**Background**

Medium-sized warehouses want goods brought to the picker, on floors and with racks that they already have. We sell to their integrators from a catalogue and lack a low driverless vehicle that drives under a rack, lifts it, carries it along a grid of floor codes and turns it on a rotating top. We plan 300 a year.

**Goals**

- Carry a 1,000 kg rack at 0.7 m/s or more, and run empty at 1.5 m/s or more.
- Lift the rack's feet at least 20 mm off the floor within 5 s.
- Hold the rack's heading while the vehicle turns beneath it, and turn a rack by a quarter within 5 s.
- Work an 8 hour shift on one charge.
- Let a fitter change a drive wheel and its motor without taking out the lift.
- Let staff push away a vehicle whose battery is flat.

**Constraints**

- Racks are 1.2 m square, with a flat underside 350 mm above the floor. Their corner legs leave 1.1 m clear both ways. The vehicle must turn on the spot between them.
- Floors are smooth concrete, with ramps of 3 degrees and steps of 5 mm, to be crossed with a full rack.
- Existing 48 V, 30 A charging docks press two contacts against the vehicle's end, centred 167 and 214 mm above the floor.
- Vehicle mass is at most 300 kg, for the goods lifts on site.
- Use is indoors and dry, at 5 to 40 °C.
- ISO 3691-4 applies to driverless trucks.
- Unit cost is to stay below 12,000 euros, and all tooling together below 60,000 euros.
- We have machining, sheet metal, welding, painting and assembly halls. Regional suppliers offer forgings, castings, extrusions, plastics, rubber, gears, springs, heat treatment, circuit boards and drive technology.

## Design

**Room under the rack**

The rack sets the envelope. Its underside is at 350 mm, so I lower the top to 318 and raise it to 378. That lifts the feet by 28 mm. The body is 1,192 x 852 over its bumpers and sweeps a circle of 1,330 when it turns. The legs' inner corners lie on a circle of 1,100 x 1.414 = 1,556, which leaves 113 mm a side.

The docks want contacts up to 230 mm above the floor, so the rear end is tall, at 240. The front deck drops to 173, and a safety scanner looks out over it. A second scanner at the rear would allow faster backing, but it is one of the dearest bought parts and I left it out for cost. The vehicle backs at 0.3 m/s instead, on its bumper edge alone. A carried rack's legs would strike a person before that edge does, so the safety controller bars backing with the plate up. The vehicle can turn round beneath the rack and drive off scanner first.

**Keeping the drive wheels on the floor**

Two drive wheels in the middle turn the vehicle on the spot, and four casters carry its ends. A rigid frame fails at the first ramp. With the foot of a 3 degree ramp under its middle, the drive wheels hang 440 x tan 3 / 2 = 11.5 mm in the air. Sprung drive wheels fail differently. Loaded, they need about 2.7 kN each to push with 1.1 kN over a step at a friction of 0.4, and springs set to 5.4 kN would lift the empty vehicle, which weighs less than 3 kN.

So I split the chassis and hinge it 78 mm behind the axle. The front half holds the drive wheels. At the ramp's foot it tilts 3 degrees, and the dip at the hinge adds about 0.7. The stops allow 4.2 that way and 5 the other. Small springs at the stops press the drive wheels down when the vehicle is empty.

The lift stands on both halves, pinned 318 ahead of the axle and on swing links 270 behind it. Taking moments through the hinge, 43% of a centred load reaches the drive wheels and 29% each pair of casters.

For the drives I allow 1,270 kg in all. A 3 degree ramp and 2% rolling resistance ask 900 N, or 42 Nm a wheel at 92.5 mm radius. Restarting at 0.4 m/s² asks 65 Nm. A 750 W servo gives 2.4 x 16 x 0.94 = 36 Nm, which is too little. A 1,000 W one gives 3.18 x 16 x 0.94 = 47.8 Nm, which I rate at 47, and 130 at the peak I allow. At 3,000 rpm and 16:1 the 185 mm wheel runs at 1.8 m/s.

The 5 mm step is hardest for the 75 mm casters. The front pair carries 3.6 kN and needs 0.58 of that as push, which with rolling resistance comes to a little over 100 Nm a wheel.

The wheel turns on the reducer's own bearings, rated at 6 kN radial. The reducer sits in a 112 mm seat in the rail, wide enough for the 80 mm motor and its plugs, so wheel, reducer and motor come out sideways.

**Lifting a tonne with 60 mm of travel**

Rack, plate and turning gear weigh 10.5 kN. A scissor that starts at 15 degrees needs 1 / tan 15 = 3.7 times the load as push. Four screws need four nuts and a drive that keeps them in step. I choose one crank of 30 mm throw, which swings two rockers through a connecting rod and two tie rods. Four upright links carry the lift frame, and an H-shaped guide takes side load and the turntable's reaction.

The crank needs 10.5 kN x 30 mm = 315 Nm at mid-stroke, and about 370 with friction. The rack is picked up 32 mm into the stroke, just past this worst point, so the torque counts almost in full. A 750 W servo on a 300:1 reducer rated at 450 Nm makes the half turn in 3 s. Both ends are dead centres, so the load passes through the crank's axis and the brake holds almost nothing.

Links and levers are 12 mm S355 plate on 20 mm pins. A lift link puts 2.6 kN on 20 x 11 mm of bush, or 12 MPa against 80 allowed. The crank is 42CrMo4, with a rounded undercut at the root of its overhung pin. A break there would drop a full rack. A 20 mm pin would see an estimated 390 MPa against 470, and 470 / 390 = 1.2 is too thin for that. So this pin is 25 mm. Its undercut leaves 23.4, which with the wider bearing gives about 390 x (20 / 23.4)³ x 10 / 8 = 304 MPa and a margin of 1.5.

**Turning the rack**

A four-point slewing ring carries the plate. Its 176 outer teeth mesh with a pinion of 24, behind a 40:1 reducer and a 400 W servo: 1.27 x 40 x 7.33 = 372 Nm before losses, of which I use 300. A full rack has about 240 kg m², so 0.5 rad/s² asks 120 Nm plus friction, and a quarter turn takes 3.5 s. No electrical part turns with the plate, so there is no slip ring. The camera that reads the rack sits still on the lift frame and looks up through a 120 mm hole.

The plate is 15 mm aluminium and weighs about 27 kg. Steel of that thickness would add 51 kg, too much under a 300 kg limit.

**Three hundred a year, with little tooling**

The frames are mostly laser-cut S355 plates with tenons in slots, so they locate themselves for welding. Pivots are reamed and reducer seats milled afterwards, because weld heat moves them.

The lift frame joins ring seat, drive pad and six forks. I sand-cast it in A356, because a pattern costs far less than a metal mould. The covers are vacuum-formed from 3 mm ABS, with 1.5 degrees of draft. Injection tools for parts this size would use up the tooling budget. Only the lamp lenses and the drive wheels' tyres are injection moulded, in small tools.

**Power, stopping and cables**

A 48 V, 30 Ah pack lies between the rear casters, behind the charging contacts. Each contact has its own contactor, so it is dead away from the dock. At peak torque the drives could push the contacts into the dock with 2 x 130 / 0.0925 = 2.8 kN, so an aluminium beam behind them passes this to two welded uprights.

A safety controller reads the scanner, two stop buttons, both bumper edges, the wheel encoders and the lift's end switches. It allows full speed and backing only with the plate down. A key switch frees the wheel brakes for pushing. With a flat pack it draws on a 24 V socket behind the rear hatch.

The harness crosses the hinge in a slack bow, and hanging loops follow the lift frame.

**Assembly and service**

The halves are pinned together first, then come casters, drive units and the middle trays. The lift is built on the bench, lowered in and pinned to both halves. Slewing ring, pinion, remaining electrics, battery, skirts and plate follow, and the covers slide in under the raised plate. For a battery change the plate is turned a quarter, the rear cover comes off, and the pack tilts out. If the lift is stuck down, the pack leaves rearwards, and only after skirt, contacts, beam and bracket are off.

**Check against the brief**

- **Rack space:** met. The vehicle is 318 high lowered, under 350, and 852 wide, within 1,100, and turns with 113 mm to each leg.
- **Lift:** met by calculation, 28 mm for the 20 asked and 3 s of the 5 allowed.
- **Quarter turn and held heading:** met by calculation, 3.5 of 5 s; the plate turns endlessly at 60 degrees a second, the vehicle at 0.3 / 0.39 rad/s, or 44.
- **Speed:** met by calculation, 1.8 m/s empty (1.5 asked) and 0.8 loaded (0.7).
- **1,000 kg:** drives and lift have the torque, 42 of 47 Nm and 370 of 450; the structure's stresses are to be worked out, then tested.
- **Ramp:** met by calculation, 42 of 47 Nm. A restart uses short-time torque.
- **Step of 5 mm:** narrowly missed from rest by calculation, else to be tested. With a full rack it takes a little over 100 Nm of the 130 Nm peak, but also a friction of 2.2 / 5.4 = 0.41, above the 0.4 reckoned with. It needs larger casters or tyres proven to grip better. The casters won't climb 10 mm loaded.
- **Eight hours:** missed in steady work with full racks, else to be tested. The pack's 1.44 kWh allows 180 W on average, and rolling one takes 250 N x 0.8 m/s = 200 W at the wheels alone. The pack must hold more, to suit a worked-out shift. Bulkhead, casters and contact beam leave it little room to grow, so it needs denser cells; whether they hold enough and suit the docks' charging voltage is to be checked.
- **Dock:** met for contact heights, 167 and 214 mm, and current path, 10 mm² and a 40 A fuse for 30 A; docking is to be tested.
- **Wheel and motor change:** the drive unit comes out sideways with the lift in place; the reach to the motor's plugs, which must be pulled first, is to be tested.
- **Pushing a flat vehicle:** the brakes can be freed, with a hand-held 24 V battery if the pack is dead; the push that it then takes is to be tested.
- **Mass:** to be weighed. I estimate 235 kg, though adding up the assemblies gives nearer 270.
- **5 to 40 °C:** to be tested; there is no fan.
- **ISO 3691-4:** to be assessed, with two hazards open. The bumper edge stands 4.5 mm out of its channel, and stopping from 0.3 m/s within that takes 0.3² / (2 x 0.0045) = 10 m/s², more than the tyres grip. Backing needs a deeper edge, less speed or the rear scanner. A turning rack's corners swing outside the scanner's 1.4 m field; whether buyers can keep people out of there is still to be asked.
- **Unit cost and tooling:** not costed. Formed covers and the sand casting serve them; the denser pack adds to the unit cost.

Weak spots remain. The chassis gives in pitch only, so it needs flat floors; how flat must be worked out and put to the buyers. A full rack hangs on the one crank pin, and its fatigue margin of 1.5 is only an estimate, to be replaced by a full notch calculation before release. The casting may hold voids in the two long spans of the ring seat, so the first one gets X-rayed there.

The denser pack and the changes for the step and for backing are not in the model that follows, and they hold up its release.

design.py (build123d, millimetres) builds the pieces and their assembly, and ends with product, the parts list, where each made piece names the folder of its shop programs. Part 1 of 4:

FILE: design.py
"""Under-ride rack carrier for 1,000 kg: hinged chassis, two drive wheels, crank lift and turntable. The tall rear end is +x."""
import functools
import math

from build123d import *


SIDES = (-1, 1)
PITCH = {3: 0.5, 4: 0.7, 5: 0.8, 6: 1.0, 8: 1.25, 10: 1.5}
CLEAR = {3: 3.4, 4: 4.5, 5: 5.5, 6: 6.6, 8: 9.0, 10: 11.0}
CLINCH_HOLE, RIVET_HOLE, LEAD_IN = {3: 4.2, 4: 5.4}, 6, 0.5
PLATE, HEAVY, SHEET, BEND_R = 12, 20, 2, 2
TENON, SHORT_TENON, TENON_PLAY = 30, 20, 0.3  # welded plates stand in slots of their neighbours

# Body and covers
LENGTH, WIDTH, CORNER = 1180, 840, 170
FLOOR_Z, BASE_T = 21, 6
BASE_Z = FLOOR_Z + BASE_T
COVER_Z, DECK_Z, TOP_Z, COVER_T, DRAFT = 160, 173, 240, 3, 1.5
EDGE_R, DECK_R, STEP_BLEND, SEAM_X, SEAM = 25, 7, 6, 16, 15
STEP = ((-195, WIDTH / 2), (-425, 127))  # corners of the raised deck
NOTCH_FOOT, NOTCH_HEAD, NOTCH_Z, NOTCH_R, NOTCH_TOE, BROW = 216, 205, 235, 22, 10, 460
OPENING_R, OPENING_BULGE, RELIEF_X, RELIEF_Y, RELIEF_R = 294, 84, 280, 135, 10
COVER_SCREW_Z, REAR_SCREW_X, REAR_SCREW_Y, REAR_SCREW_ANGLE, FRONT_SCREW_X = 166, 147, 238, 87, -133
DECK_SCREW = (-570, 215)
SKIRT_IN = 4
SKIRT_X, SKIRT_Y, SKIRT_R = LENGTH / 2 - SKIRT_IN, WIDTH / 2 - SKIRT_IN, CORNER - SKIRT_IN
CORNER_X, CORNER_Y = LENGTH / 2 - CORNER, WIDTH / 2 - CORNER
SKIRT_Z, SKIRT_TOP, SKIRT_LOW = BASE_Z + BEND_R + SHEET, 174, 164
FLANGE, SIDE_FLANGE, END_FLANGE, DECK_TAB = 26, (128, 414), (90, 244), 40
DECK_TAB_Z = DECK_Z - SKIRT_IN + 0.2
FLANGE_SCREWS = [(150, SKIRT_Y - 16), (390, SKIRT_Y - 16), (SKIRT_X - 16, 165)]
POCKET_Z, POCKET_H, POCKET_W, POCKET_ARC, POCKET_FLOOR, POCKET_T = 127, 58, 156, 58, 138, 3.2
THINNED = 0.89  # the pocket's floor is drawn thinner than its flange
POCKET_FLANGE = (190, 72)
LENS_Z, LENS_H, LENS_ARC, LENS_W, LENS_T = 65, 20, 46, 127, 2
LENS_FLANGE, LAMP_PITCH, LAMP_X, LAMP_BOARD, BOARD_T = (156, 32), 140, 135, (152, 18), 1.6
BUTTON_HOLE, BUTTON_NOTCH, NOTCHED_HOLE = 22.3, 3.2, 24.1  # IEC 60947-5-1, with its notch against turning
NOTCH_AT = NOTCHED_HOLE - (BUTTON_HOLE + BUTTON_NOTCH) / 2
STAY_T, STAY_R, STAY_H, STAY_W, STAY_ROOM, STAY_FOOT, STAY_TOE, STAY_SCREWS = 2.5, 4, 40, 20, 24, (30, 68), 8, [(39, -3), (59, -3)]  # the bracket behind each stop button
STOP_BARREL, STOP_GROOVE, STOP_BLOCK, STOP_BLOCK_IN = 24, 20, (40, 30, 36), 16  # the stop button's barrel and its contact block, behind the pocket's floor
BUMPER_Z, BUMPER_H, BUMPER_OUT, CHANNEL_OUT, CHANNEL_WEB, CHANNEL_LIP, BARB = 19, 16, 10, 5.5, 2.2, 1.1, 0.4
BUMPER_SCREW_Y, BUMPER_SCREW_ANGLES = (-180, 0, 180), (40, 82)
ARCH_IN, ARCH_OUT, ARCH_Y, ARCH_T, FRONT_GAP, REAR_GAP = 98, 130, 421, 15, 1, 7
ARCH_SCREW_R, ARCH_SCREW_ANGLES = 114, (10, 90, 170)
CONTACT_Z, CONTACT_W, CONTACT_H, CONTACT_T, CONTACT_PITCH = (167, 214), 136, 32, 4, 45
BLOCK_X, BLOCK_T, BLOCK_W, BLOCK_H, WINDOW_W, WINDOW_Z = 583.5, 14, 156, 86, 146, 149
BLOCK_Z = sum(CONTACT_Z) / 2
SLEEVE_D, SLEEVE_L, SLEEVE_EDGE, SLEEVE_HOLE, SPRING_WASHER_T = 11, 12, 0.3, 11.5, 1.2  # the charging current's way through the block
HATCH_Z, HATCH, HATCH_SCREW, HATCH_OPENING = 66, (124, 43), (55, 14), (98, 30)
SERVICE_Y = (32, 0, -32)  # behind the hatch: data, charge and towing sockets
RELEASE_X, RELEASE_Z = 355, 140  # the brake release's key switch, in the far flank
DOCK_Z, DOCK, RATING_AT, RATING = 119, (154, 58), (-205, 104), (120, 78)

# Chassis
HINGE_X, HINGE_Z, HINGE_SWING, SPLIT = 78, 60, (-4.2, 5), 8  # the foot of a 3 degree ramp takes -3.8 degrees, its crest 3.7, a 10 mm bump under the drive wheels 3.2
RAIL_Y, RAIL_TOP, REAR_RAIL_TOP, NOSE_R = 350, 107, 95, 28
BULKHEAD_X, RAIL_WINDOW = 345, (204, 60, 62, 24)
CASTER_X, CASTER_Y, CASTER_H, CASTER_PITCH, CASTER_D, TRAIL, CASTER_WELL = 440, 230, 101, 70, 75, 28, 150
HOUSING_W, HOUSING_END, STRAP_SCREW_Y = 168, 500, 172
BUSH_FLANGE, FLOAT, SHIM = 1.5, 1.2, 1  # each eye floats in its fork; shims, picked on assembly, take up the float where an eye locates its part
SHAFT_D, SHAFT_L, SHAFT_FLANGE, SHAFT_FLANGE_T, SHAFT_PCD, BIG_SEAT = 25, 48, 56, 5, 41, 28
REAR_RAIL_Y = RAIL_Y - PLATE - BUSH_FLANGE - FLOAT - HEAVY / 2
CHEEK_Y = 2 * REAR_RAIL_Y - RAIL_Y + PLATE / 2
HINGE_BAR, HINGE_BLOCK_X, HINGE_GAP = 12, 49, RAIL_Y - PLATE - CHEEK_Y - PLATE / 2
LIMITER_X, TAB_Z, TAB_L, LIMITER_UP, LIMITER_DOWN = 155, 135, 50, 6, 8
SPRING_L, SPRING_FREE, SPRING_D, SPRING_WIRE, POST_D, STEM_D = 45, 58, 32, 4, 22, 14
CAMERA_WELL = 80
RAIL_CLAMPS, BED_CLAMPS = [(-270, 62), (-110, 62), (136, 108)], [(x, y) for x in (-55, 55) for y in (-92, 92)]  # tooling holes
ACCESS_D = 30  # a way for reamer, pin and driver, in line with each pivot that lies behind another plate
MAIN_TENONS, REAR_TENONS, CHEEK_TENON, EYE_TENON, BULKHEAD_TENON, HOUSING_TENON = (-280, -170), (150, 310), 44, 300, 105, -60
EYELET, EYELET_HOLE, EYELET_X = 44, 20, 34  # lugs for lifting and towing, on the caster housings

# Drive wheels
WHEEL_D, WHEEL_W, WHEEL_Y, HUB_D, CAP_D, CAP_PCD, RIM_PCD = 185, 50, 415, 150, 120, 70, 136
AXLE_Z = WHEEL_D / 2
WHEEL_RATIO, REDUCER_D, REDUCER_PCD, REDUCER_IN, REDUCER_OUT, WHEEL_PILOT, WHEEL_PCD = 16, 112, 124, 50, 46, 40, 63
REDUCER_FLANGE = 8  # the motor passes through the reducer's seat, so the drive unit comes out sideways
DISH_D, HUB_WEB = 132, 16
# Servo flanges: frame, length, pilot, bolt circle, screw, shaft, shaft length
BIG_SERVO, SMALL_SERVO = (80, 140, 70, 90, 6, 19, 35), (60, 116, 50, 70, 5, 14, 26)
WHEEL_SERVO = (BIG_SERVO[0], 160, *BIG_SERVO[2:])  # 1,000 W on the 750 W flange
PLUGS = (-35, -65)  # power and encoder sockets, behind the flange

# Lift
PIN_X, PIN_Z, PIN_D, PIN_PLAY, LINK_Y = 185, 253, 20, 0.04, 163
KEEPER_IN, KEEPER_R, KEEPER_OUT, KEEPER_W, KEEPER_T, KEEPER_PLAY, PIN_OUT = 7, 16, 23, 22, 3, 0.15, 6  # a plate in a slot of each pin, as in DIN 15058
STROKE, ARM, TIE_ARM, TIE_ANGLE, ROCKER_Z, ROD_L, GUIDE_L, SWING_L = 60, 90, 70, 100, 110, 130, 150, 70
SEAT, EYE_R, LUG_R, TUBE_D, TUBE_BORE, TUBE_FLAT, FLAT_ANGLE, RING_GROOVE, RING_T = 23, 18, 22, 50, 26, 22, 225, 19, 1.2
FORK = PLATE + BUSH_FLANGE + FLOAT  # from a link's middle to the middle of each cheek
GAP, GRIP, SPACER_D, SPACER_BORE = 2 * FORK - PLATE, 2 * FORK + PLATE, 10, 6
SWING = math.degrees(math.asin(STROKE / 2 / ARM))
REACH = ARM * math.cos(math.radians(SWING))
LINK_L = PIN_Z - ROCKER_Z - STROKE / 2
ROCKER_X = (-PIN_X - REACH, PIN_X - REACH)
LIFT_CASE_D, LIFT_STAGE, LIFT_OFFSET = 160, 33, 25  # the lift reducer's case, and its spur input stage, which sets the motor below the crank
CRANK_X, CRANK_Z = ROCKER_X[0] + math.sqrt(ROD_L**2 + REACH**2 - LIFT_OFFSET**2), ROCKER_Z + LIFT_OFFSET
LEVER_ANGLE = math.degrees(math.atan2(ROD_L, REACH) + math.atan2(LIFT_OFFSET, CRANK_X - ROCKER_X[0]))
SIDE_Y, SIDE_TOP, TIE_Y, ROD_Y, CROSS_X, CROSS_Z, MOTOR_WINDOW = 198, 200, 130, -82, 322, 175, 86
GUIDE_Y, WEB_L, WEB_T = 90, 70, 8  # the guide is a welded H; it takes the table's side load and turning reaction
LUG_OUT, PIVOT_Z, SWING_X, GUIDE_Z = 27, 62, 270, 185
PIVOT_X, ANCHOR_X = -BULKHEAD_X + LUG_OUT, CROSS_X - LUG_OUT
GUIDE_PIN = (ANCHOR_X - math.sqrt(GUIDE_L**2 - (STROKE / 2) ** 2), GUIDE_Z + STROKE / 2)
TUBE_L = 2 * (SIDE_Y - PLATE / 2 - BUSH_FLANGE - FLOAT)
BED_Z, BED_W, RECESS, FOOT, FOOT_T, FOOT_PITCH = 38, 164, 4, (152, 150), 14, 128
LIFT_RATIO, LIFT_MOTOR_Y, LIFT_CASE_L, LIFT_OUT, FOOT_ROWS = 300, 50, 99, 105, (-62, 30, 62)
CRANK_D, CRANK_T, CRANK_PILOT, CRANK_PCD, CRANK_SCREWS = 94, 16, 32, 62, (-150, -100, -50, 50, 100, 150)
# The rod's bearings on crank and lever (ISO 12240-1): bore, outer diameter, width of ball and of ring, ball's radius, chamfer of the bore
BIG_END, SMALL_END = (25, 42, 20, 16, 17.75, 0.6), (20, 35, 16, 12, 14.5, 0.3)
CRANK_COLLAR, CRANK_FILLET = 28.5, 0.8  # the collar under the rod's bearing, and its root
UNDERCUT, UNDERCUT_R, UNDERCUT_W, UNDERCUT_RAMP = 0.8, 1.2, 3, 30  # it rounds the crank pin's root and lets the bearing seat on the collar
WASHER_D, WASHER_T, SWITCH_GAP, SWITCH_PLATE_Y, CRANK_DOWEL_IN = 29, 5.5, 2, -116, 10

# Turntable
GUARD_R, GUARD_BULGE, GUARD_Z, GUARD_TOP = 273, 64, 276, 318
MODULE, RING_TEETH, PINION_TEETH, BACKLASH, TURN_RATIO, PINION_ANGLE = 3, 176, 24, 0.15, 40, 235
CENTRES = MODULE * (RING_TEETH + PINION_TEETH) / 2
FRAME_Z, FRAME_T, FRAME_GAP, RIB_X, RIB_T, PAD_Z, CAST_DRAFT = 293, 10, 0.3, 208, 12, 282, 1.5
SEAT_Z, FRAME_WINDOW, WINDOW_END, BRIDGE, ROD_RELIEF, GUARD_SCREW_Z, GUARD_SCREWS = 275, 155, 112, 90, (52, 268), FRAME_Z - FRAME_T / 2, (55, 110, 165)
RING_BORE, RACE_R, RING_H, RING_LIFT, INNER_R, OUTER_R, DOWEL_ANGLES, DOWEL_IN = 185, 212, 22, 3, 197, 227, (90, 270), 11
DRUM_R, DRUM_T, DRUM_Z, TABLE_Z = 237, 20, FRAME_Z + RING_LIFT + RING_H, 361
DRUM_SEAT, DRUM_SEAT_H, MESH_SET = 437, 4, 0.5  # the drum's milled register, and how far the turning drive slides each way
TABLE, TABLE_R, TABLE_CORNER, TABLE_HOLE, TABLE_T, PAD_T = (950, 800), 488, 160, 120, 15, 2
FLAG_ANGLE, FLAG_Z, ZERO_R = -61, 345, 170
TURN_L, TURN_PCD, TURN_CLOCK, TURN_PILOT, PINION_BORE, PINION_Z, PINION_SEAT, PINION_RECESS, KEY = 66, 76, 15, 50, 16, 290, 16, 33, 5
TOOTH_W, PINION_HUB, PINION_HUB_D, RING_BODY_R, LID_Z, LID_GAP = 17, 5, 36, 240, 315, 3
PINION_H = PINION_HUB + TOOTH_W

# Electrics. A hat is a sheet bridge: width over its legs, length, height, clinch nuts
HAT_FOOT, HAT_SCREW = 20, 12
SENSOR_PITCH, SENSOR_H, SCANNER_X, SCANNER_HOLE = 44, 42, -540, 68
DRIVE_Y, DRIVE_PITCH = (-84, -28, 28, 84), 118
BOARD, BOARD_PITCH, STANDOFF, BOARD_ROW, BOARD_PLUGS = (150, 72), (140, 54), 8, 29, [13 * (k - 4.5) for k in range(10)]
CONTACTOR_AT, FUSE_AT, FUSE_PITCH, FUSE_WAYS, UNIT_PITCH = -55, 28, 56, (-36, -12, 12, 36), 56  # the ways are of 10, 63, 15 and 40 A
SENSOR_HAT = (124, 60, 95, [(a * SENSOR_PITCH / 2, b * SENSOR_PITCH / 2) for a in SIDES for b in SIDES])
SCANNER_HAT = (*SENSOR_HAT[:3], [(a * 33, b * SENSOR_PITCH / 2) for a in SIDES for b in SIDES])
DRIVE_HAT = (236, 140, 14, [(y, b * DRIVE_PITCH / 2) for y in DRIVE_Y for b in SIDES])
CONTROL_HAT = (200, 96, 14, [(a * 80, b * 30) for a in SIDES for b in SIDES])
POWER_HAT = (172, 76, 14, [(x, b * UNIT_PITCH / 2) for x in (CONTACTOR_AT, FUSE_AT - FUSE_PITCH / 2, FUSE_AT + FUSE_PITCH / 2) for b in SIDES])
BOARD_HAT = (172, 76, 14, [])
DRIVE_TRAY_AT, CONTROL_TRAY_AT, POWER_TRAY_AT, BOARD_TRAY_AT = (-435, 0), (-190, 280), (228, 266), (228, -266)
CONVERTER_AT, CONVERTER_PITCH, SOUNDER_AT, SOUNDER_PITCH = (215, 0), (50, 126), (-90, -280), (60, 60)
SAFETY_AT, SAFETY_PITCH, PRECHARGE_AT, RESISTOR_AT, RESISTOR_PITCH = (268, -365), 132, (250, 365), (-535, 190), 142
BATTERY, BATTERY_X, STRAP_W = (172, 276, 180), 450, 36
CHANNEL_L, CHANNEL_W, CHANNEL_Z, CHANNEL_SCREW_Z, CHANNEL_SCREWS = 170, 58, 149, 164, (-55, 0, 55)
BRACKET_W, BRACKET_T, BRACKET_FOOT, BRACKET_SCREW_Y = BLOCK_W, 4, 28, 50
BEAM_W, BEAM_T, UPRIGHT_HEAD, UPRIGHT_TOP, CHARGE_AT = 25, 12, 26, 202, (524, 150)  # the beam behind the contacts, its two uprights, and the charge contactor on each
BEAM_X, UPRIGHT_Y = BLOCK_X - BLOCK_T - BRACKET_T - BEAM_W, CASTER_Y - (HOUSING_W - PLATE) / 2
UPRIGHT_X = (HOUSING_END + BEAM_X) / 2
FOAM_T, FOAM_SQUEEZED = 6, 4
CLIP_AT, CLIP_DROP, CLIP_SCREW = ((20, -248), (-65, 233)), 15, 11
CLIP_SCREWS = [(x, y + CLIP_SCREW) for x, y in CLIP_AT]
LEAD_TRAY, LEAD_TRAY_SCREWS = (44, 580, 14), (-170, 0, 170)
REST_X, REST_W, REST_L, REST_SCREW_Z, REST_SCREWS = -215, 30, 54, 102, (-7, 7)
EARTHS, BED_EARTH, FRAME_EARTH = [(50, -125), (112, -125)], (46, -150), (50, -232)  # bare spots for the bonding straps
STATIC_AT, STATIC_W, STATIC_L = (40, 125), 20, 18


def polar(r, angle):
    return Vector(r, 0).rotate(Axis.Z, angle)


PINION_AT = polar(CENTRES, PINION_ANGLE)
LEVER_PIN = Vector(ROCKER_X[0], ROCKER_Z) + polar(ARM, LEVER_ANGLE + SWING)
CRANK_ANGLE = LEVER_ANGLE + 90
CRANK_PIN = Vector(CRANK_X, CRANK_Z) + polar(STROKE / 2, CRANK_ANGLE)
TIE_PINS = [Vector(x, ROCKER_Z) + polar(TIE_ARM, TIE_ANGLE + SWING) for x in ROCKER_X]
CORNERS = [Pos(a * CORNER_X, b * CORNER_Y) * Rot(0, 0, math.degrees(math.atan2(b, a))) for a, b in ((1, -1), (1, 1), (-1, 1), (-1, -1))]
UP, DOWN = (Align.CENTER, Align.CENTER, Align.MIN), (Align.CENTER, Align.CENTER, Align.MAX)


def facing(at, way, x=None):
    return Plane(at, x_dir=x, z_dir=way).location


def grid(pitch, at=(0, 0)):
    return [(at[0] + a * pitch[0] / 2, at[1] + b * pitch[1] / 2) for a in SIDES for b in SIDES]


def ring(r, count, first=0):
    return [polar(r, first + k * 360 / count) for k in range(count)]


def belt(*circles):
    """The outline that a belt takes round circles (x, y, r), listed counter-clockwise."""
    touch = []
    for (x0, y0, r0), (x1, y1, r1) in zip(circles, circles[1:] + circles[:1]):
        angle = math.degrees(math.atan2(y1 - y0, x1 - x0) - math.acos((r0 - r1) / math.hypot(x1 - x0, y1 - y0)))
        touch += [Vector(x0, y0) + polar(r0, angle), Vector(x1, y1) + polar(r1, angle)]
    with BuildSketch() as s:
        with BuildLine():
            for k in range(0, len(touch), 2):
                Line(touch[k], touch[k + 1])
                TangentArc(touch[k + 1], touch[(k + 2) % len(touch)], tangent=touch[k + 1] - touch[k])
        make_face()
    return s.sketch


def drop(r, bulge):
    """A circle about the turntable with a bulge round the pinion."""
    return belt((0, 0, r), (PINION_AT.X, PINION_AT.Y, bulge))


def turned(*points):
    """A solid turned about z from its half section (r, z)."""
    with BuildPart() as p:
        with BuildSketch(Plane.XZ):
            Polygon(*points, align=None)
        revolve(axis=Axis.Z)
    return p.part


def near(vertices, *points):
    return [v for v in vertices if any(math.hypot(v.X - x, v.Y - y) < 0.5 for x, y in points)]


def lead_in(part, d, size=LEAD_IN):
    chamfer([e for e in part.edges().filter_by(GeomType.CIRCLE) if abs(2 * e.radius - d) < 0.001], size)


def tapped(d, depth):
    """A blind thread at each location, with its drill's run-out."""
    Hole(d / 2, depth)
    Hole({8: 6.8}.get(d, d - PITCH[d]) / 2, depth + 2 * PITCH[d])


def mortise(length, width, **more):
    """The slot for a tenon, at each location of a sketch."""
    Rectangle(length + 2 * TENON_PLAY, width + 2 * TENON_PLAY, mode=Mode.SUBTRACT, **more)


def tenons(*places, z=BASE_Z):
    """Tenons under a plate's lower edge; they end 1 short of the base plate's underside, for a plug weld."""
    with Locations([(x, z) for x in places]):
        Rectangle(TENON, 2 * (BASE_T - 1))


def keyhole(x, z, angle):
    """The way to a pin and to its keeper's screw."""
    return Pos(x, z) * Rot(0, 0, angle) * belt((0, 0, ACCESS_D / 2), (KEEPER_R, 0, 6))


def teeth(count, backlash):
    """Involute teeth of 20 degrees; one points along x."""
    pitch, tip, root = MODULE * count / 2, MODULE * (count / 2 + 1), MODULE * (count / 2 - 1.25)
    base = pitch * math.cos(math.radians(20))
    roll = lambda r: math.sqrt((r / base) ** 2 - 1) - math.acos(base / r)
    half = lambda r: math.degrees((math.pi * MODULE / 2 - backlash) / 2 / pitch + roll(pitch) - roll(max(r, base)))
    low, edges = max(root, base), []
    for k in range(count):
        at = lambda r, s: polar(r, k * 360 / count + s * half(r))
        for s in SIDES:
            edges.append(Edge.make_three_point_arc(at(low, s), at(pitch, s), at(tip, s)))
            edges += [Edge.make_line(at(root, s), at(low, s))] if low > root else []
        edges += [Edge.make_line(at(tip, -1), at(tip, 1)), Edge.make_line(at(root, 1), polar(root, (k + 1) * 360 / count - half(root)))]
    return Face(Wire(edges))


def panel_hole(play=0):
    """The hole for a 22 mm button, switch or socket, its notch upward."""
    with BuildSketch() as s:
        Circle(BUTTON_HOLE / 2 - play)
        with Locations((0, NOTCH_AT)):
            Circle(BUTTON_NOTCH / 2 - play)
    return s.sketch


def folded(*points, thickness=SHEET, radius=0):
    """The section of a bent sheet along its middle line."""
    with BuildSketch() as s:
        with BuildLine() as line:
            FilletPolyline(*points, radius=max(BEND_R, thickness, radius) + thickness / 2)
        a, b = (line.wire().offset_2d(thickness / 2, side=side, closed=False) for side in (Side.LEFT, Side.RIGHT))
        ends = [min((b @ 0, b @ 1), key=lambda q: (q - p).length) for p in (a @ 0, a @ 1)]
        add(Face(Wire([*a.edges(), *b.edges(), Edge.make_line(a @ 0, ends[0]), Edge.make_line(a @ 1, ends[1])])))
    return s.sketch


# ---------------------------------------------------------------- chassis

def hat_screws(hat):
    return grid((hat[0] + 2 * HAT_SCREW, hat[1] - 24))


HATS = [(SENSOR_HAT, Pos(0, 0, BASE_Z) * Rot(0, 0, 90)), (SCANNER_HAT, Pos(SCANNER_X, 0, BASE_Z) * Rot(0, 0, 90)), (DRIVE_HAT, Pos(*DRIVE_TRAY_AT, BASE_Z) * Rot(0, 0, 90)),
        (CONTROL_HAT, Pos(*CONTROL_TRAY_AT, BASE_Z)), (POWER_HAT, Pos(*POWER_TRAY_AT, BASE_Z)), (BOARD_HAT, Pos(*BOARD_TRAY_AT, BASE_Z))]
TRAY_SCREWS = [(at * Pos(p)).position for hat, at in HATS for p in hat_screws(hat)]
SKIRT_SCREWS = [Vector(end * x, s * y, BASE_Z) for end in SIDES for x, y in FLANGE_SCREWS for s in SIDES]
BRACKET_SCREWS = [Vector(BLOCK_X - BLOCK_T - BRACKET_FOOT + 8, s * BRACKET_SCREW_Y, BASE_Z) for s in SIDES]
BUMPER_SCREWS = [facing((SKIRT_X, y, FLOOR_Z + BASE_T / 2), (1, 0, 0)) for y in BUMPER_SCREW_Y] + [
    facing(Vector(CORNER_X, s * CORNER_Y, FLOOR_Z + BASE_T / 2) + polar(SKIRT_R, s * a), polar(1, s * a)) for s in SIDES for a in BUMPER_SCREW_ANGLES]
EDGE_LEAD = facing(Vector(CORNER_X, -CORNER_Y, BASE_Z + 2) + polar(SKIRT_R, -66), polar(1, -66))
UNIT_SCREWS = [*grid(CONVERTER_PITCH, CONVERTER_AT), *grid(SOUNDER_PITCH, SOUNDER_AT), *((x + s * pitch / 2, y) for (x, y), pitch in ((SAFETY_AT, SAFETY_PITCH), (PRECHARGE_AT, UNIT_PITCH)) for s in SIDES),
               *((RESISTOR_AT[0], RESISTOR_AT[1] + s * RESISTOR_PITCH / 2) for s in SIDES)]
# Slots in the base plates: x, y, length, width
MORTISES = [*((x, RAIL_Y - PLATE / 2, TENON, PLATE) for x in MAIN_TENONS), *((x, REAR_RAIL_Y, TENON, HEAVY) for x in REAR_TENONS), (CHEEK_TENON, CHEEK_Y, TENON, PLATE), (EYE_TENON, SIDE_Y, TENON, PLATE), (UPRIGHT_X, UPRIGHT_Y, TENON, PLATE),
            *((end * (BULKHEAD_X + PLATE / 2), BULKHEAD_TENON, PLATE, TENON) for end in SIDES),
            *((end * (CASTER_X + HOUSING_TENON), CASTER_Y + s * (HOUSING_W - BASE_T) / 2, TENON, BASE_T) for end in SIDES for s in SIDES)]


def base_plate(end, wheel_x, wheel_y):
    """The floor of the front (-1) or rear (1) half."""
    mine = lambda points: [(p[0], p[1]) for p in map(tuple, points) if (p[0] - HINGE_X) * end > 0]
    with BuildPart() as p:
        with BuildSketch() as s:
            RectangleRounded(2 * SKIRT_X, 2 * SKIRT_Y, SKIRT_R)
            split(bisect_by=Plane.YZ.offset(HINGE_X + end * SPLIT / 2), keep=Keep.TOP if end > 0 else Keep.BOTTOM)
            with Locations([(0, side * (wheel_y + 50)) for side in SIDES]):
                RectangleRounded(2 * wheel_x, 100, 8, mode=Mode.SUBTRACT)
            with Locations([(end * CASTER_X, side * CASTER_Y) for side in SIDES]):
                Circle(CASTER_WELL / 2, mode=Mode.SUBTRACT)
            for x, y, length, width in MORTISES:
                if mine([(x, y)]):
                    with Locations([(x, side * y) for side in SIDES]):
                        mortise(length, width)
            for (width, length, *_), at in HATS[2:]:
                if mine([at.position]):
                    with Locations(Pos(0, 0, -BASE_Z) * at):
                        RectangleRounded(width - 24, length - 30, 12, mode=Mode.SUBTRACT)  # lets cooling air reach the tray
            if end < 0:
                Circle(CAMERA_WELL / 2, mode=Mode.SUBTRACT)
                with Locations((STATIC_AT[0] - STATIC_L, STATIC_AT[1])):
                    RectangleRounded(8, STATIC_W + 4, 2, mode=Mode.SUBTRACT)
            else:
                with Locations((BATTERY_X, 0)):
                    RectangleRounded(BATTERY[0] - 32, BATTERY[1] - 50, 20, mode=Mode.SUBTRACT)  # the battery pan is welded to its rim
        extrude(amount=BASE_T)
        with Locations(mine([*TRAY_SCREWS, *SKIRT_SCREWS, *BRACKET_SCREWS, *EARTHS, STATIC_AT])):
            Hole(5 / 2)
        with Locations(mine(UNIT_SCREWS)):
            Hole(4 / 2)
        with Locations([Pos(0, 0, -FLOOR_Z) * Rot(0, 0, 90 - 90 * end) * at for at in BUMPER_SCREWS]):
            tapped(3, 7)
    return p.part


def make_main_base_plate():
    return base_plate(-1, 115, RAIL_Y - 1)


def make_rear_base_plate():
    return base_plate(1, 122, RAIL_Y - 1)


def make_main_rail():
    horn = LIMITER_X + TAB_L / 2 + 5
    with BuildPart() as p:
        with BuildSketch() as s:
            Polygon((-BULKHEAD_X, BASE_Z), (HINGE_X - 10, BASE_Z), (HINGE_X, HINGE_Z - NOSE_R), (HINGE_X + 22, HINGE_Z - NOSE_R), (horn, TAB_Z - 22), (horn, TAB_Z), (110, TAB_Z), (75, 175), (22, 180), (12, 220),
                    (-12, 220), (-22, 180), (-75, 175), (-140, RAIL_TOP + 8), (-BULKHEAD_X, RAIL_TOP - 8), align=None)
            fillet(near(s.vertices(), (HINGE_X + 22, HINGE_Z - NOSE_R), (110, TAB_Z), (75, 175), (22, 180), (12, 220), (-12, 220), (-22, 180), (-75, 175), (-140, RAIL_TOP + 8)), 10)
            tenons(*MAIN_TENONS)
            add(keyhole(PIVOT_X, PIVOT_Z, 90), mode=Mode.SUBTRACT)
            with Locations((-195, PIVOT_Z)):
                SlotOverall(100, 32, mode=Mode.SUBTRACT)
        extrude(amount=PLATE)
        with Locations((0, AXLE_Z)):
            Hole(REDUCER_D / 2)
            with PolarLocations(REDUCER_PCD / 2, 6):
                Hole(6 / 2)
            with Locations([polar(ARCH_SCREW_R, a) for a in ARCH_SCREW_ANGLES]):
                Hole(CLEAR[5] / 2)
        with Locations([(x, CHANNEL_SCREW_Z) for x in CHANNEL_SCREWS] + [(REST_X + x, REST_SCREW_Z) for x in REST_SCREWS]):
            Hole(5 / 2)
        with Locations((HINGE_X, HINGE_Z)):
            Hole(SHAFT_D / 2)
        with Locations(RAIL_CLAMPS):
            Hole(CLEAR[8] / 2)
        lead_in(p, REDUCER_D)
        lead_in(p, SHAFT_D)
    return p.part


def make_hinge_cheek():
    with BuildPart() as p:
        with BuildSketch() as s:
            Polygon((20, BASE_Z), (HINGE_X - 10, BASE_Z), (HINGE_X, HINGE_Z - NOSE_R), (HINGE_X, HINGE_Z), (HINGE_X - NOSE_R, HINGE_Z), (20, BASE_Z + 8), align=None)
            with Locations((HINGE_X, HINGE_Z)):
                Circle(NOSE_R)
            tenons(CHEEK_TENON)
        extrude(amount=PLATE)
        with Locations((HINGE_X, HINGE_Z)):
            Hole(SHAFT_D / 2)
            with PolarLocations(SHAFT_PCD / 2, 4, 45):
                Hole(5 / 2)
        lead_in(p, SHAFT_D)
    return p.part


def make_hinge_block():
    """Sets the fork's gap, and carries the cheek's half of the hinge load, 1.1 kN, over to the rail. It stands 12 from the reducer's seat and 9 from its nearest thread, for 4 mm beads."""
    with BuildPart() as p:
        Box(HINGE_BAR, HINGE_GAP, HINGE_BAR)
    return p.part


def make_rear_rail():
    nose = NOSE_R - 2
    with BuildPart() as p:
        with BuildSketch():
            Polygon((HINGE_X, HINGE_Z - nose), (HINGE_X + 30, BASE_Z), (BULKHEAD_X, BASE_Z), (BULKHEAD_X, REAR_RAIL_TOP - 12), (LIMITER_X + 30, REAR_RAIL_TOP), (LIMITER_X - 25, REAR_RAIL_TOP), (HINGE_X, HINGE_Z + nose), align=None)
            with Locations((HINGE_X, HINGE_Z)):
                Circle(nose)
            tenons(*REAR_TENONS)
            with Locations((SWING_X, PIVOT_Z)):
                Circle(ACCESS_D / 2, mode=Mode.SUBTRACT)
            with Locations(RAIL_WINDOW[:2]):
                SlotOverall(*RAIL_WINDOW[2:], mode=Mode.SUBTRACT)
        extrude(amount=HEAVY)
        with Locations((HINGE_X, HINGE_Z)):
            Hole(BIG_SEAT / 2)
        lead_in(p, BIG_SEAT)
        with Locations(facing((LIMITER_X, REAR_RAIL_TOP, HEAVY / 2), (0, 1, 0))):
            tapped(8, 20)
    return p.part


def bulkhead():
    with BuildSketch() as s:
        with Locations((0, (BASE_Z + RAIL_TOP) / 2)):
            Rectangle(2 * RAIL_Y + 12, RAIL_TOP - BASE_Z)
            with GridLocations(136, 0, 2, 1):
                SlotOverall(120, 48, mode=Mode.SUBTRACT)
            with GridLocations(532, 0, 2, 1):
                SlotOverall(64, 44, mode=Mode.SUBTRACT)
        tenons(-BULKHEAD_TENON, BULKHEAD_TENON)
    return s.sketch


def make_front_bulkhead():
    with BuildPart() as p:
        with BuildSketch():
            add(bulkhead())
            with Locations([(s * SIDE_Y + k * FORK, PIVOT_Z) for s in SIDES for k in SIDES]):
                mortise(PLATE, SHORT_TENON)
        extrude(amount=PLATE)
        with Locations([facing((y, RAIL_TOP, PLATE / 2), (0, 1, 0)) for y in LEAD_TRAY_SCREWS]):
            tapped(5, 10)
    return p.part


def make_rear_bulkhead():
    with BuildPart() as p:
        extrude(bulkhead(), PLATE)
    return p.part


STAY_HOLES = [tuple((Pos(-CASTER_X, CASTER_Y) * CORNERS[0] * Pos(p)).position)[:2] for p in STAY_SCREWS]


def make_caster_housing():
    """About the caster's swivel, standing on z = 0; it butts on the bulkhead at -x."""
    height = CASTER_H + BASE_T - BASE_Z
    with BuildPart() as p:
        with BuildSketch(Plane.YZ.offset(BULKHEAD_X + PLATE - CASTER_X)) as s:
            RectangleRounded(HOUSING_W, 2 * height, 2 * BASE_T + 2)
            RectangleRounded(HOUSING_W - 2 * BASE_T, 2 * (height - BASE_T), BASE_T + 2, mode=Mode.SUBTRACT)
            split(bisect_by=Plane.XZ, keep=Keep.BOTTOM)
        extrude(amount=HOUSING_END - BULKHEAD_X - PLATE)
        with Locations([(HOUSING_TENON, side * (HOUSING_W - BASE_T) / 2) for side in SIDES]):
            Box(TENON, BASE_T, BASE_T - 1, align=DOWN)
        with BuildSketch(), Locations((EYELET_X, 0)):
            Rectangle(SHORT_TENON + 2 * TENON_PLAY, BASE_T + 2 * TENON_PLAY)
        extrude(amount=height, mode=Mode.SUBTRACT)
        with GridLocations(CASTER_PITCH, CASTER_PITCH, 2, 2):
            Hole(CLEAR[8] / 2)
        with GridLocations(0, 2 * (CASTER_Y - STRAP_SCREW_Y), 1, 2):
            Hole(6 / 2)
        with Locations(STAY_HOLES):
            Hole(5 / 2)
    return p.part


def make_lifting_lug():
    """Takes a shackle once the covers are off; it stands outside the top plate's sweep."""
    with BuildPart() as p:
        with BuildSketch():
            Rectangle(EYELET, EYELET / 2, align=(Align.CENTER, Align.MIN))
            Rectangle(SHORT_TENON, 2 * (BASE_T - 1))
            with Locations((0, EYELET / 2)):
                Circle(EYELET / 2)
                Circle(EYELET_HOLE / 2, mode=Mode.SUBTRACT)
        extrude(amount=BASE_T)
    return p.part


def make_contact_upright():
    """Welded to the base plate and to the end of a caster housing's wall; the contact beam bears on its rear edge."""
    shoulder = (BEAM_X - UPRIGHT_HEAD, UPRIGHT_TOP)
    with BuildPart() as p:
        with BuildSketch() as s:
            Polygon((HOUSING_END, BASE_Z), (BEAM_X, BASE_Z), (BEAM_X, UPRIGHT_TOP), shoulder, (HOUSING_END, RAIL_TOP), align=None)
            fillet(near(s.vertices(), shoulder, (BEAM_X, UPRIGHT_TOP)), 4)
            tenons(UPRIGHT_X)
        extrude(amount=PLATE)
        with Locations(CHARGE_AT), GridLocations(0, UNIT_PITCH, 1, 2):
            Hole(4 / 2)
        with Locations(facing((BEAM_X, BLOCK_Z, PLATE / 2), (1, 0, 0))):
            tapped(6, 13)
    return p.part


def make_fork_lug():
    with BuildPart() as p:
        with BuildSketch():
            Polygon((-LUG_OUT, -26), (0, -LUG_R), (0, LUG_R), (-LUG_OUT, 26), align=None)
            Circle(LUG_R)
            with Locations((-LUG_OUT, 0)):
                Rectangle(2 * (PLATE - 1), SHORT_TENON)
        extrude(amount=PLATE)
        Hole(PIN_D / 2)
        with Locations((0, KEEPER_R)):
            Hole(5 / 2)
        lead_in(p, PIN_D)
    return p.part


def make_eye_lug():
    reach, low = BULKHEAD_X - SWING_X, BASE_Z - PIVOT_Z
    with BuildPart() as p:
        with BuildSketch():
            Polygon((-LUG_R, low), (reach, low), (reach, 36), (0, LUG_R), (-LUG_R, 0), align=None)
            Circle(LUG_R)
            tenons(EYE_TENON - SWING_X, z=low)
        extrude(amount=PLATE)
        Hole(SEAT / 2)
        lead_in(p, SEAT)
    return p.part


def make_limiter_tab():
    out = RAIL_Y - REAR_RAIL_Y - 4
    with BuildPart() as p:
        with BuildSketch():
            RectangleRounded(TAB_L, 2 * out, 4)
            SlotOverall(2 * STEM_D + 4, STEM_D + 2, mode=Mode.SUBTRACT)
        extrude(amount=PLATE)
    return p.part


FOOT_L = TAB_Z - LIMITER_UP - REAR_RAIL_TOP
STEM_L, NOSE_L, POST_HEAD = LIMITER_UP + PLATE + LIMITER_DOWN, SPRING_L - LIMITER_DOWN, 6


def make_limiter_foot():
    with BuildPart() as p:
        Cylinder(POST_D / 2, FOOT_L, align=UP)
        Hole(CLEAR[8] / 2)
    return p.part


def make_limiter_post():
    with BuildPart() as p:
        Cylinder(STEM_D / 2, STEM_L, align=UP)
        with Locations((0, 0, STEM_L)):
            Cylinder(POST_D / 2, NOSE_L, align=UP)
        with Locations((0, 0, STEM_L + NOSE_L)):
            Cylinder(SPRING_D / 2 + 1, POST_HEAD, align=UP)
        chamfer(p.edges().sort_by(Axis.Z)[0], LEAD_IN)
        Hole(CLEAR[8] / 2)
    return p.part


def make_limiter_spring():
    with BuildPart() as p:
        Cylinder(SPRING_D / 2, SPRING_L, align=UP)
        Hole(SPRING_D / 2 - SPRING_WIRE)
    return p.part


def make_short_shaft():
    """The pin of the frame hinge and of the rockers; its flange bears on z = 0."""
    with BuildPart() as p:
        Cylinder((SHAFT_D - PIN_PLAY) / 2, SHAFT_L, align=DOWN)
        chamfer(p.edges().sort_by(Axis.Z)[0], 1)
        Cylinder(SHAFT_FLANGE / 2, SHAFT_FLANGE_T, align=UP)
        with Locations((0, 0, SHAFT_FLANGE_T)), PolarLocations(SHAFT_PCD / 2, 4, 45):
            CounterSinkHole(CLEAR[5] / 2, 11.2 / 2, counter_sink_angle=90)
    return p.part


# ---------------------------------------------------------------- drive wheels; z = 0 is the reducer's output face

HUB_FACE = WHEEL_Y - RAIL_Y - REDUCER_OUT
HUB_BACK = HUB_FACE - WHEEL_W
CROWN_D, FLANK = 170, 5  # the tread wraps round a blasted and primed crown of the rim
CROWN = [(HUB_D / 2, HUB_BACK + FLANK), (CROWN_D / 2, HUB_BACK + FLANK), (CROWN_D / 2, HUB_FACE - FLANK), (HUB_D / 2, HUB_FACE - FLANK)]


def make_wheel_hub():
    with BuildPart() as p:
        with BuildSketch(Plane.XZ) as s:
            Polygon((WHEEL_PILOT / 2, 0), (DISH_D / 2, 0), (DISH_D / 2 + 2, HUB_BACK), (HUB_D / 2, HUB_BACK), *CROWN, (HUB_D / 2, HUB_FACE), (CAP_D / 2 + 1, HUB_FACE), (CAP_D / 2 + 1, HUB_WEB), (WHEEL_PILOT / 2, HUB_WEB), align=None)
            chamfer(near(s.vertices(), (WHEEL_PILOT / 2, 0)), LEAD_IN)
        revolve(axis=Axis.Z)
        with Locations((0, 0, HUB_WEB)):
            with PolarLocations(WHEEL_PCD / 2, 6, 30):
                CounterBoreHole(CLEAR[8] / 2, 7, 8.5)
            with PolarLocations(CAP_PCD / 2, 6):
                tapped(4, 8)
        with Locations((0, 0, HUB_FACE)), PolarLocations(RIM_PCD / 2, 12, 15):
            Hole(4, 5)
    return p.part


def make_tread():
    with BuildPart() as p:
        with Locations((0, 0, HUB_BACK)):
            Cylinder(WHEEL_D / 2, WHEEL_W, align=UP)
        fillet(p.edges().filter_by(GeomType.CIRCLE), 3)
        Hole(HUB_D / 2)
        add(turned(*CROWN), mode=Mode.SUBTRACT)
    return p.part


def make_hub_cap():
    with BuildPart() as p:
        Cylinder(CAP_D / 2, SHEET, align=UP)
        with PolarLocations(CAP_PCD / 2, 6):
            Hole(CLEAR[4] / 2)
    return p.part


# ---------------------------------------------------------------- lift linkage

def make_lift_side_plate():
    """The lift motor draws back into the square window to free its shaft."""
    front, rear, end = ROCKER_X[0], ROCKER_X[1], CROSS_X + PLATE + 6
    corners = [(-46, 146), (48, 146), (48, 72), (rear + 40, 72), (SWING_X - 30, 108), (end, 114), (end, SIDE_TOP + 16), (SWING_X + 10, SIDE_TOP + 16), (SWING_X - 20, SIDE_TOP), (-160, SIDE_TOP), (front - 30, ROCKER_Z + 40)]
    with BuildPart() as p:
        with BuildSketch() as s:
            Polygon((PIVOT_X, PIVOT_Z - LUG_R), (PIVOT_X + 40, BED_Z), (-46, BED_Z), *corners, (PIVOT_X - LUG_R, PIVOT_Z), align=None)
            fillet(near(s.vertices(), *corners), 6)
            with Locations((PIVOT_X, PIVOT_Z)):
                Circle(LUG_R)
            with Locations((CRANK_X, ROCKER_Z)):
                RectangleRounded(MOTOR_WINDOW, MOTOR_WINDOW, 6, mode=Mode.SUBTRACT)
            with Locations((185, 150)):
                SlotOverall(90, 40, mode=Mode.SUBTRACT)
            add(keyhole(ANCHOR_X, GUIDE_Z, -90), mode=Mode.SUBTRACT)
            with Locations((CRANK_X, BED_Z + HEAVY / 2)):
                mortise(TENON, HEAVY)
            with Locations((CROSS_X + PLATE / 2, CROSS_Z)):
                mortise(PLATE, TENON)
        extrude(amount=PLATE)
        with Locations((PIVOT_X, PIVOT_Z), (SWING_X, PIVOT_Z + SWING_L)):
            Hole(SEAT / 2)
        with Locations([(x, ROCKER_Z) for x in ROCKER_X]):
            Hole(SHAFT_D / 2)
            with PolarLocations(SHAFT_PCD / 2, 4, 45):
                Hole(5 / 2)
        lead_in(p, SEAT)
        lead_in(p, SHAFT_D)
    return p.part


FOOT_HOLES = [(a * FOOT_PITCH / 2, y) for a in SIDES for y in FOOT_ROWS]

def make_lift_bed():
    half, reach = BED_W / 2, SIDE_Y - PLATE / 2
    with BuildPart() as p:
        with BuildSketch():
            Polygon(*[(s * x, s * y) for s in (1, -1) for x, y in ((half - 24, -reach), (half, -84), (half, 84), (half - 24, reach))], align=None)
            Rectangle(TENON, 2 * (reach + PLATE - 1))
            with GridLocations(0, 270, 1, 2):
                RectangleRounded(56, 78, 20, mode=Mode.SUBTRACT)
            RectangleRounded(76, 100, 20, mode=Mode.SUBTRACT)
        extrude(amount=HEAVY)
        with BuildSketch(Plane.XY.offset(HEAVY)):
            RectangleRounded(FOOT[0] + 0.4, FOOT[1] + 0.4, 7)
        extrude(amount=-RECESS, mode=Mode.SUBTRACT)
        with Locations(FOOT_HOLES):
            Hole(10 / 2)
        with Locations(BED_CLAMPS):
            Hole(CLEAR[8] / 2)
        with Locations((*BED_EARTH, HEAVY)):
            tapped(5, 10)
    return p.part


DEAD_CENTRES = [Vector(0, CRANK_Z) + polar(STROKE / 2, CRANK_ANGLE + a) for a in (0, 180)]


def make_switch_plate():
    """Stands in the bed's window; each of its switches sees the crank pin's washer for the last 3.5 mm of the stroke."""
    shoulders = [(44, CRANK_Z - 2), (-14, CRANK_Z + 22), (-42, CRANK_Z + 22)]
    with BuildPart() as p:
        with BuildSketch() as s:
            Polygon((-48, BED_Z + HEAVY), (48, BED_Z + HEAVY), *shoulders, align=None)
            fillet(near(s.vertices(), *shoulders), 12)
            with Locations((0, BED_Z + HEAVY)):
                Rectangle(56 - 2 * TENON_PLAY, 10)
        extrude(amount=BASE_T)
        with Locations(DEAD_CENTRES):
            Hole(8 / 2)  # M8 x 1
    return p.part


def make_lift_cross_plate():
    with BuildPart() as p:
        with BuildSketch():
            with Locations((0, CROSS_Z)):
                Rectangle(2 * SIDE_Y - PLATE, 80)
                Rectangle(2 * SIDE_Y + PLATE - 2, TENON)
                SlotOverall(90, 30, mode=Mode.SUBTRACT)
            with Locations([(s * GUIDE_Y + k * FORK, GUIDE_Z) for s in SIDES for k in SIDES]):
                mortise(PLATE, SHORT_TENON)
        extrude(amount=PLATE)
    return p.part


def flatted(play=0):
    """The rocker tube's section, with its flat toward +x."""
    with BuildSketch() as s:
        Circle(TUBE_D / 2 + play)
        split(bisect_by=Plane.YZ.offset(TUBE_FLAT + play), keep=Keep.BOTTOM)
    return s.sketch


def make_rocker_tube():
    """The flat clocks its levers; the welding fixture spaces them and pins their pilot holes."""
    with BuildPart() as p:
        extrude(flatted(), TUBE_L / 2, both=True)
        Hole(TUBE_BORE / 2)
        with Locations([facing((0, 0, s * TUBE_L / 2), (0, 0, s)) for s in SIDES]):
            CounterSinkHole(BIG_SEAT / 2, BIG_SEAT / 2 + LEAD_IN, 12, 90)
    return p.part


def lever(flat, *eyes):
    with BuildPart() as p:
        with BuildSketch():
            add(belt((0, 0, TUBE_D / 2 + 11), *((x, y, EYE_R + 1) for x, y in eyes)))
            add(flatted(0.15), rotation=flat, mode=Mode.SUBTRACT)
        extrude(amount=PLATE)
        with Locations(*eyes):
            Hole(PIN_D / 2)
        with Locations((ARM - KEEPER_R, 0)):
            Hole(5 / 2)
        lead_in(p, PIN_D)
    return p.part


def make_bell_crank():
    return lever(FLAT_ANGLE, (ARM, 0), tuple(polar(TIE_ARM, TIE_ANGLE))[:2])


def make_drive_lever():
    return lever(FLAT_ANGLE - LEVER_ANGLE, (ARM, 0))


def link(length, bore=SEAT, waist=EYE_R, eye=EYE_R):
    with BuildPart() as p:
        with BuildSketch() as s:
            if waist == eye:
                SlotCenterPoint((length / 2, 0), (length, 0), 2 * eye)
            else:
                Rectangle(length, 2 * waist, align=(Align.MIN, Align.CENTER))
                with Locations((0, 0), (length, 0)):
                    Circle(eye)
                fillet([v for v in s.vertices() if abs(abs(v.Y) - waist) < 0.01], 20)
        extrude(amount=PLATE)
        with Locations((0, 0), (length, 0)):
            Hole(bore / 2)
        lead_in(p, bore)
    return p.part


def make_lift_link():
    return link(LINK_L)


def make_guide_link():
    with BuildPart() as p:
        add(link(GUIDE_L))
        with Locations((GUIDE_L / 2, 0)):
            Box(TENON + 2 * TENON_PLAY, WEB_T + 2 * TENON_PLAY, 2 * PLATE, mode=Mode.SUBTRACT)
    return p.part


def make_guide_web():
    with BuildPart() as p:
        with BuildSketch():
            Rectangle(WEB_L, 2 * GUIDE_Y - PLATE)
            Rectangle(TENON, 2 * GUIDE_Y + PLATE - 2)
        extrude(amount=WEB_T)
    return p.part


def make_swing_link():
    with BuildPart() as p:
        add(link(SWING_L, PIN_D))
        with Locations((KEEPER_R, 0), (SWING_L - KEEPER_R, 0)):
            Hole(5 / 2)
        with Locations((SWING_L / 2, 0)):
            Hole(CLEAR[5] / 2)
    return p.part


def spacer(length):
    with BuildPart() as p:
        Cylinder(SPACER_D / 2, length, align=UP)
        Hole(SPACER_BORE / 2)
    return p.part


def make_swing_spacer():
    return spacer(GAP)


def make_tie_rod():
    return link(2 * PIN_X, waist=12)


def make_connecting_rod():
    """Its eye on the crank takes a GE25 bearing, whose ring stands 2 proud on each side; the one on the lever takes a GE20."""
    ends = ((0, BIG_END[1]), (ROD_L, SMALL_END[1]))
    with BuildPart() as p:
        with BuildSketch() as s:
            Rectangle(ROD_L, 32, align=(Align.MIN, Align.CENTER))
            for x, seat in ends:
                with Locations((x, 0)):
                    Circle(seat / 2 + 9)
            fillet([v for v in s.vertices() if abs(abs(v.Y) - 16) < 0.01], 20)
        extrude(amount=PLATE)
        for x, seat in ends:
            with Locations((x, 0)):
                Hole(seat / 2)
            lead_in(p, seat)
    return p.part


CRANK_SHOULDER = LIFT_MOTOR_Y - LIFT_OUT - ROD_Y - BIG_END[2] / 2
CRANK_DOWEL = polar(CRANK_PCD / 2, 180)
CRANK_TOP, CRANK_SEAT_R = CRANK_SHOULDER + BIG_END[2] - 0.3, (BIG_END[0] - 0.01) / 2  # seat of a GE25 bearing
CRANK_ROOT = (CRANK_SEAT_R - UNDERCUT, CRANK_SHOULDER)
CRANK_RAMP = [(CRANK_SEAT_R - deep, CRANK_SHOULDER + UNDERCUT_W - deep / math.tan(math.radians(UNDERCUT_RAMP))) for deep in (0, UNDERCUT)]


def make_crank():
    """z = 0 bears on the reducer's output."""
    pin, collar = Axis((STROKE / 2, 0, 0), (0, 0, 1)), CRANK_COLLAR / 2
    foot = collar + 2 * CRANK_FILLET
    with BuildPart() as p:
        with BuildSketch(Plane.XZ.shift_origin(pin.position)) as s:
            Polygon((0, 0), (foot, 0), (foot, CRANK_T), (collar, CRANK_T), (collar, CRANK_SHOULDER), CRANK_ROOT, *CRANK_RAMP[::-1], (CRANK_SEAT_R, CRANK_TOP), (0, CRANK_TOP), align=None)
            fillet(near(s.vertices(), (collar, CRANK_T)), CRANK_FILLET)
            fillet(near(s.vertices(), CRANK_ROOT), UNDERCUT_R)
        revolve(axis=pin)
        Cylinder(CRANK_D / 2, CRANK_T, align=UP)
        chamfer(p.edges().sort_by(Axis.Z)[-1], LEAD_IN)
        with Locations((STROKE / 2, 0, CRANK_TOP)):
            tapped(6, 14)
        with Locations(facing((0, 0, 0), (0, 0, -1))):
            Hole(CRANK_PILOT / 2, 5)
        chamfer(p.faces().sort_by(Axis.Z)[0].inner_wires().edges(), LEAD_IN)
        with Locations([Pos(0, 0, CRANK_T) * Pos(polar(CRANK_PCD / 2, a)) for a in CRANK_SCREWS]):
            CounterBoreHole(CLEAR[8] / 2, 7, 8.5)
        with Locations(CRANK_DOWEL):
            Hole(8 / 2)  # reamed, for the dowel that drives it
    return p.part


def make_end_washer():
    """Keeps the rod's bearing on the crank and the pinion on its shaft."""
    with BuildPart() as p:
        Cylinder(WASHER_D / 2, WASHER_T, align=UP)
        with Locations((0, 0, WASHER_T)):
            CounterSinkHole(CLEAR[6] / 2, 13.4 / 2, counter_sink_angle=90)
    return p.part


PIN_GRIP, PIN_SEAT, PIN_PRESS, PIN_HEAD, PIN_TAIL, GROOVE_W = GRIP + 1.5, 10, 0.03, 24, 4, RING_T + 0.1
PIN_IN, TIE_GRIP = GRIP + 1, PLATE + 2 * BUSH_FLANGE + 1
COLLAR = LINK_Y - GRIP / 2 - TIE_Y - TIE_GRIP / 2


def pin_end(grip, seat=0):
    """A pin's shank below z = 0, with the seat that is pressed into the first cheek and the groove for a DIN 471 ring."""
    with BuildPart() as p:
        Cylinder((PIN_D - PIN_PLAY) / 2, grip + PIN_TAIL, align=DOWN)
        chamfer(p.edges().sort_by(Axis.Z)[0], 1)
        if seat:
            Cylinder((PIN_D + PIN_PRESS) / 2, seat, align=DOWN)
        with BuildSketch(Plane.XY.offset(-grip)):
            Circle(PIN_D)
            Circle(RING_GROOVE / 2, mode=Mode.SUBTRACT)
        extrude(amount=-GROOVE_W, mode=Mode.SUBTRACT)
    return p.part


def make_link_pin():
    """Slides in by hand; z = 0 is the outer face of the cheek that carries its keeper."""
    with BuildPart() as p:
        with Locations((0, 0, PIN_OUT)):
            Cylinder((PIN_D - PIN_PLAY) / 2, PIN_OUT + PIN_IN, align=DOWN)
        chamfer(p.edges().filter_by(GeomType.CIRCLE), 1)
        with Locations((KEEPER_IN - KEEPER_PLAY, 0, KEEPER_T / 2)):
            Box(PIN_D, PIN_D, KEEPER_T + 2 * KEEPER_PLAY, align=(Align.MIN, Align.CENTER, Align.CENTER), mode=Mode.SUBTRACT)
        with Locations((0, 0, PIN_OUT)):
            tapped(6, 10)  # for a puller
    return p.part


def make_pin_keeper():
    """About its pin's axis; it keeps the pin from turning and from walking out."""
    with BuildPart() as p:
        with BuildSketch():
            with Locations(((KEEPER_IN + KEEPER_OUT) / 2, 0)):
                RectangleRounded(KEEPER_OUT - KEEPER_IN, KEEPER_W, 2)
            with Locations((KEEPER_R, 0)):
                Circle(CLEAR[5] / 2, mode=Mode.SUBTRACT)
        extrude(amount=KEEPER_T)
    return p.part


def make_tie_pin():
    with BuildPart() as p:
        Cylinder(PIN_HEAD / 2, COLLAR, align=UP)
        add(pin_end(PIN_GRIP, PIN_SEAT))
        with Locations(facing((0, 0, COLLAR), (0, 0, -1))):
            add(pin_end(TIE_GRIP))
    return p.part


# ---------------------------------------------------------------- turntable, about the robot's own origin

FRAME_R, FRAME_BULGE = GUARD_R - SHEET - FRAME_GAP, GUARD_BULGE - SHEET - FRAME_GAP
FRAME_FORKS = [(a * PIN_X, b * LINK_Y, PIN_Z) for a in SIDES for b in SIDES] + [(GUIDE_PIN[0], b * GUIDE_Y, GUIDE_PIN[1]) for b in SIDES]
SLOT_OVER, GUIDE_OVER, SEAT_OVER, LUG_STOCK = EYE_R + 2, EYE_R + 12, KEEPER_OUT + 2, 2
RING_SCREWS = ring(INNER_R, 8, 22.5)
TABLE_SCREWS = ring(OUTER_R, 8, 22.5)
FRAME_CLAMPS = [polar(248, a) for a in (0, 70, 110, 180, 270, 300)]  # tooling holes


def guard_screws(inset):
    return [facing(at + polar(r - inset, a) + Vector(0, 0, GUARD_SCREW_Z), polar(1, a)) for at, r, a in [*((Vector(), GUARD_R, a) for a in GUARD_SCREWS), (PINION_AT, GUARD_BULGE, PINION_ANGLE)]]


def frame_windows():
    with BuildSketch() as s:
        Circle(FRAME_WINDOW)
        Rectangle(2 * FRAME_WINDOW, BRIDGE, mode=Mode.SUBTRACT)
        split(bisect_by=Plane.YZ.offset(WINDOW_END), keep=Keep.BOTTOM)
        fillet([v for v in s.vertices() if abs(v.Y) > 1], 20)
    return s.sketch
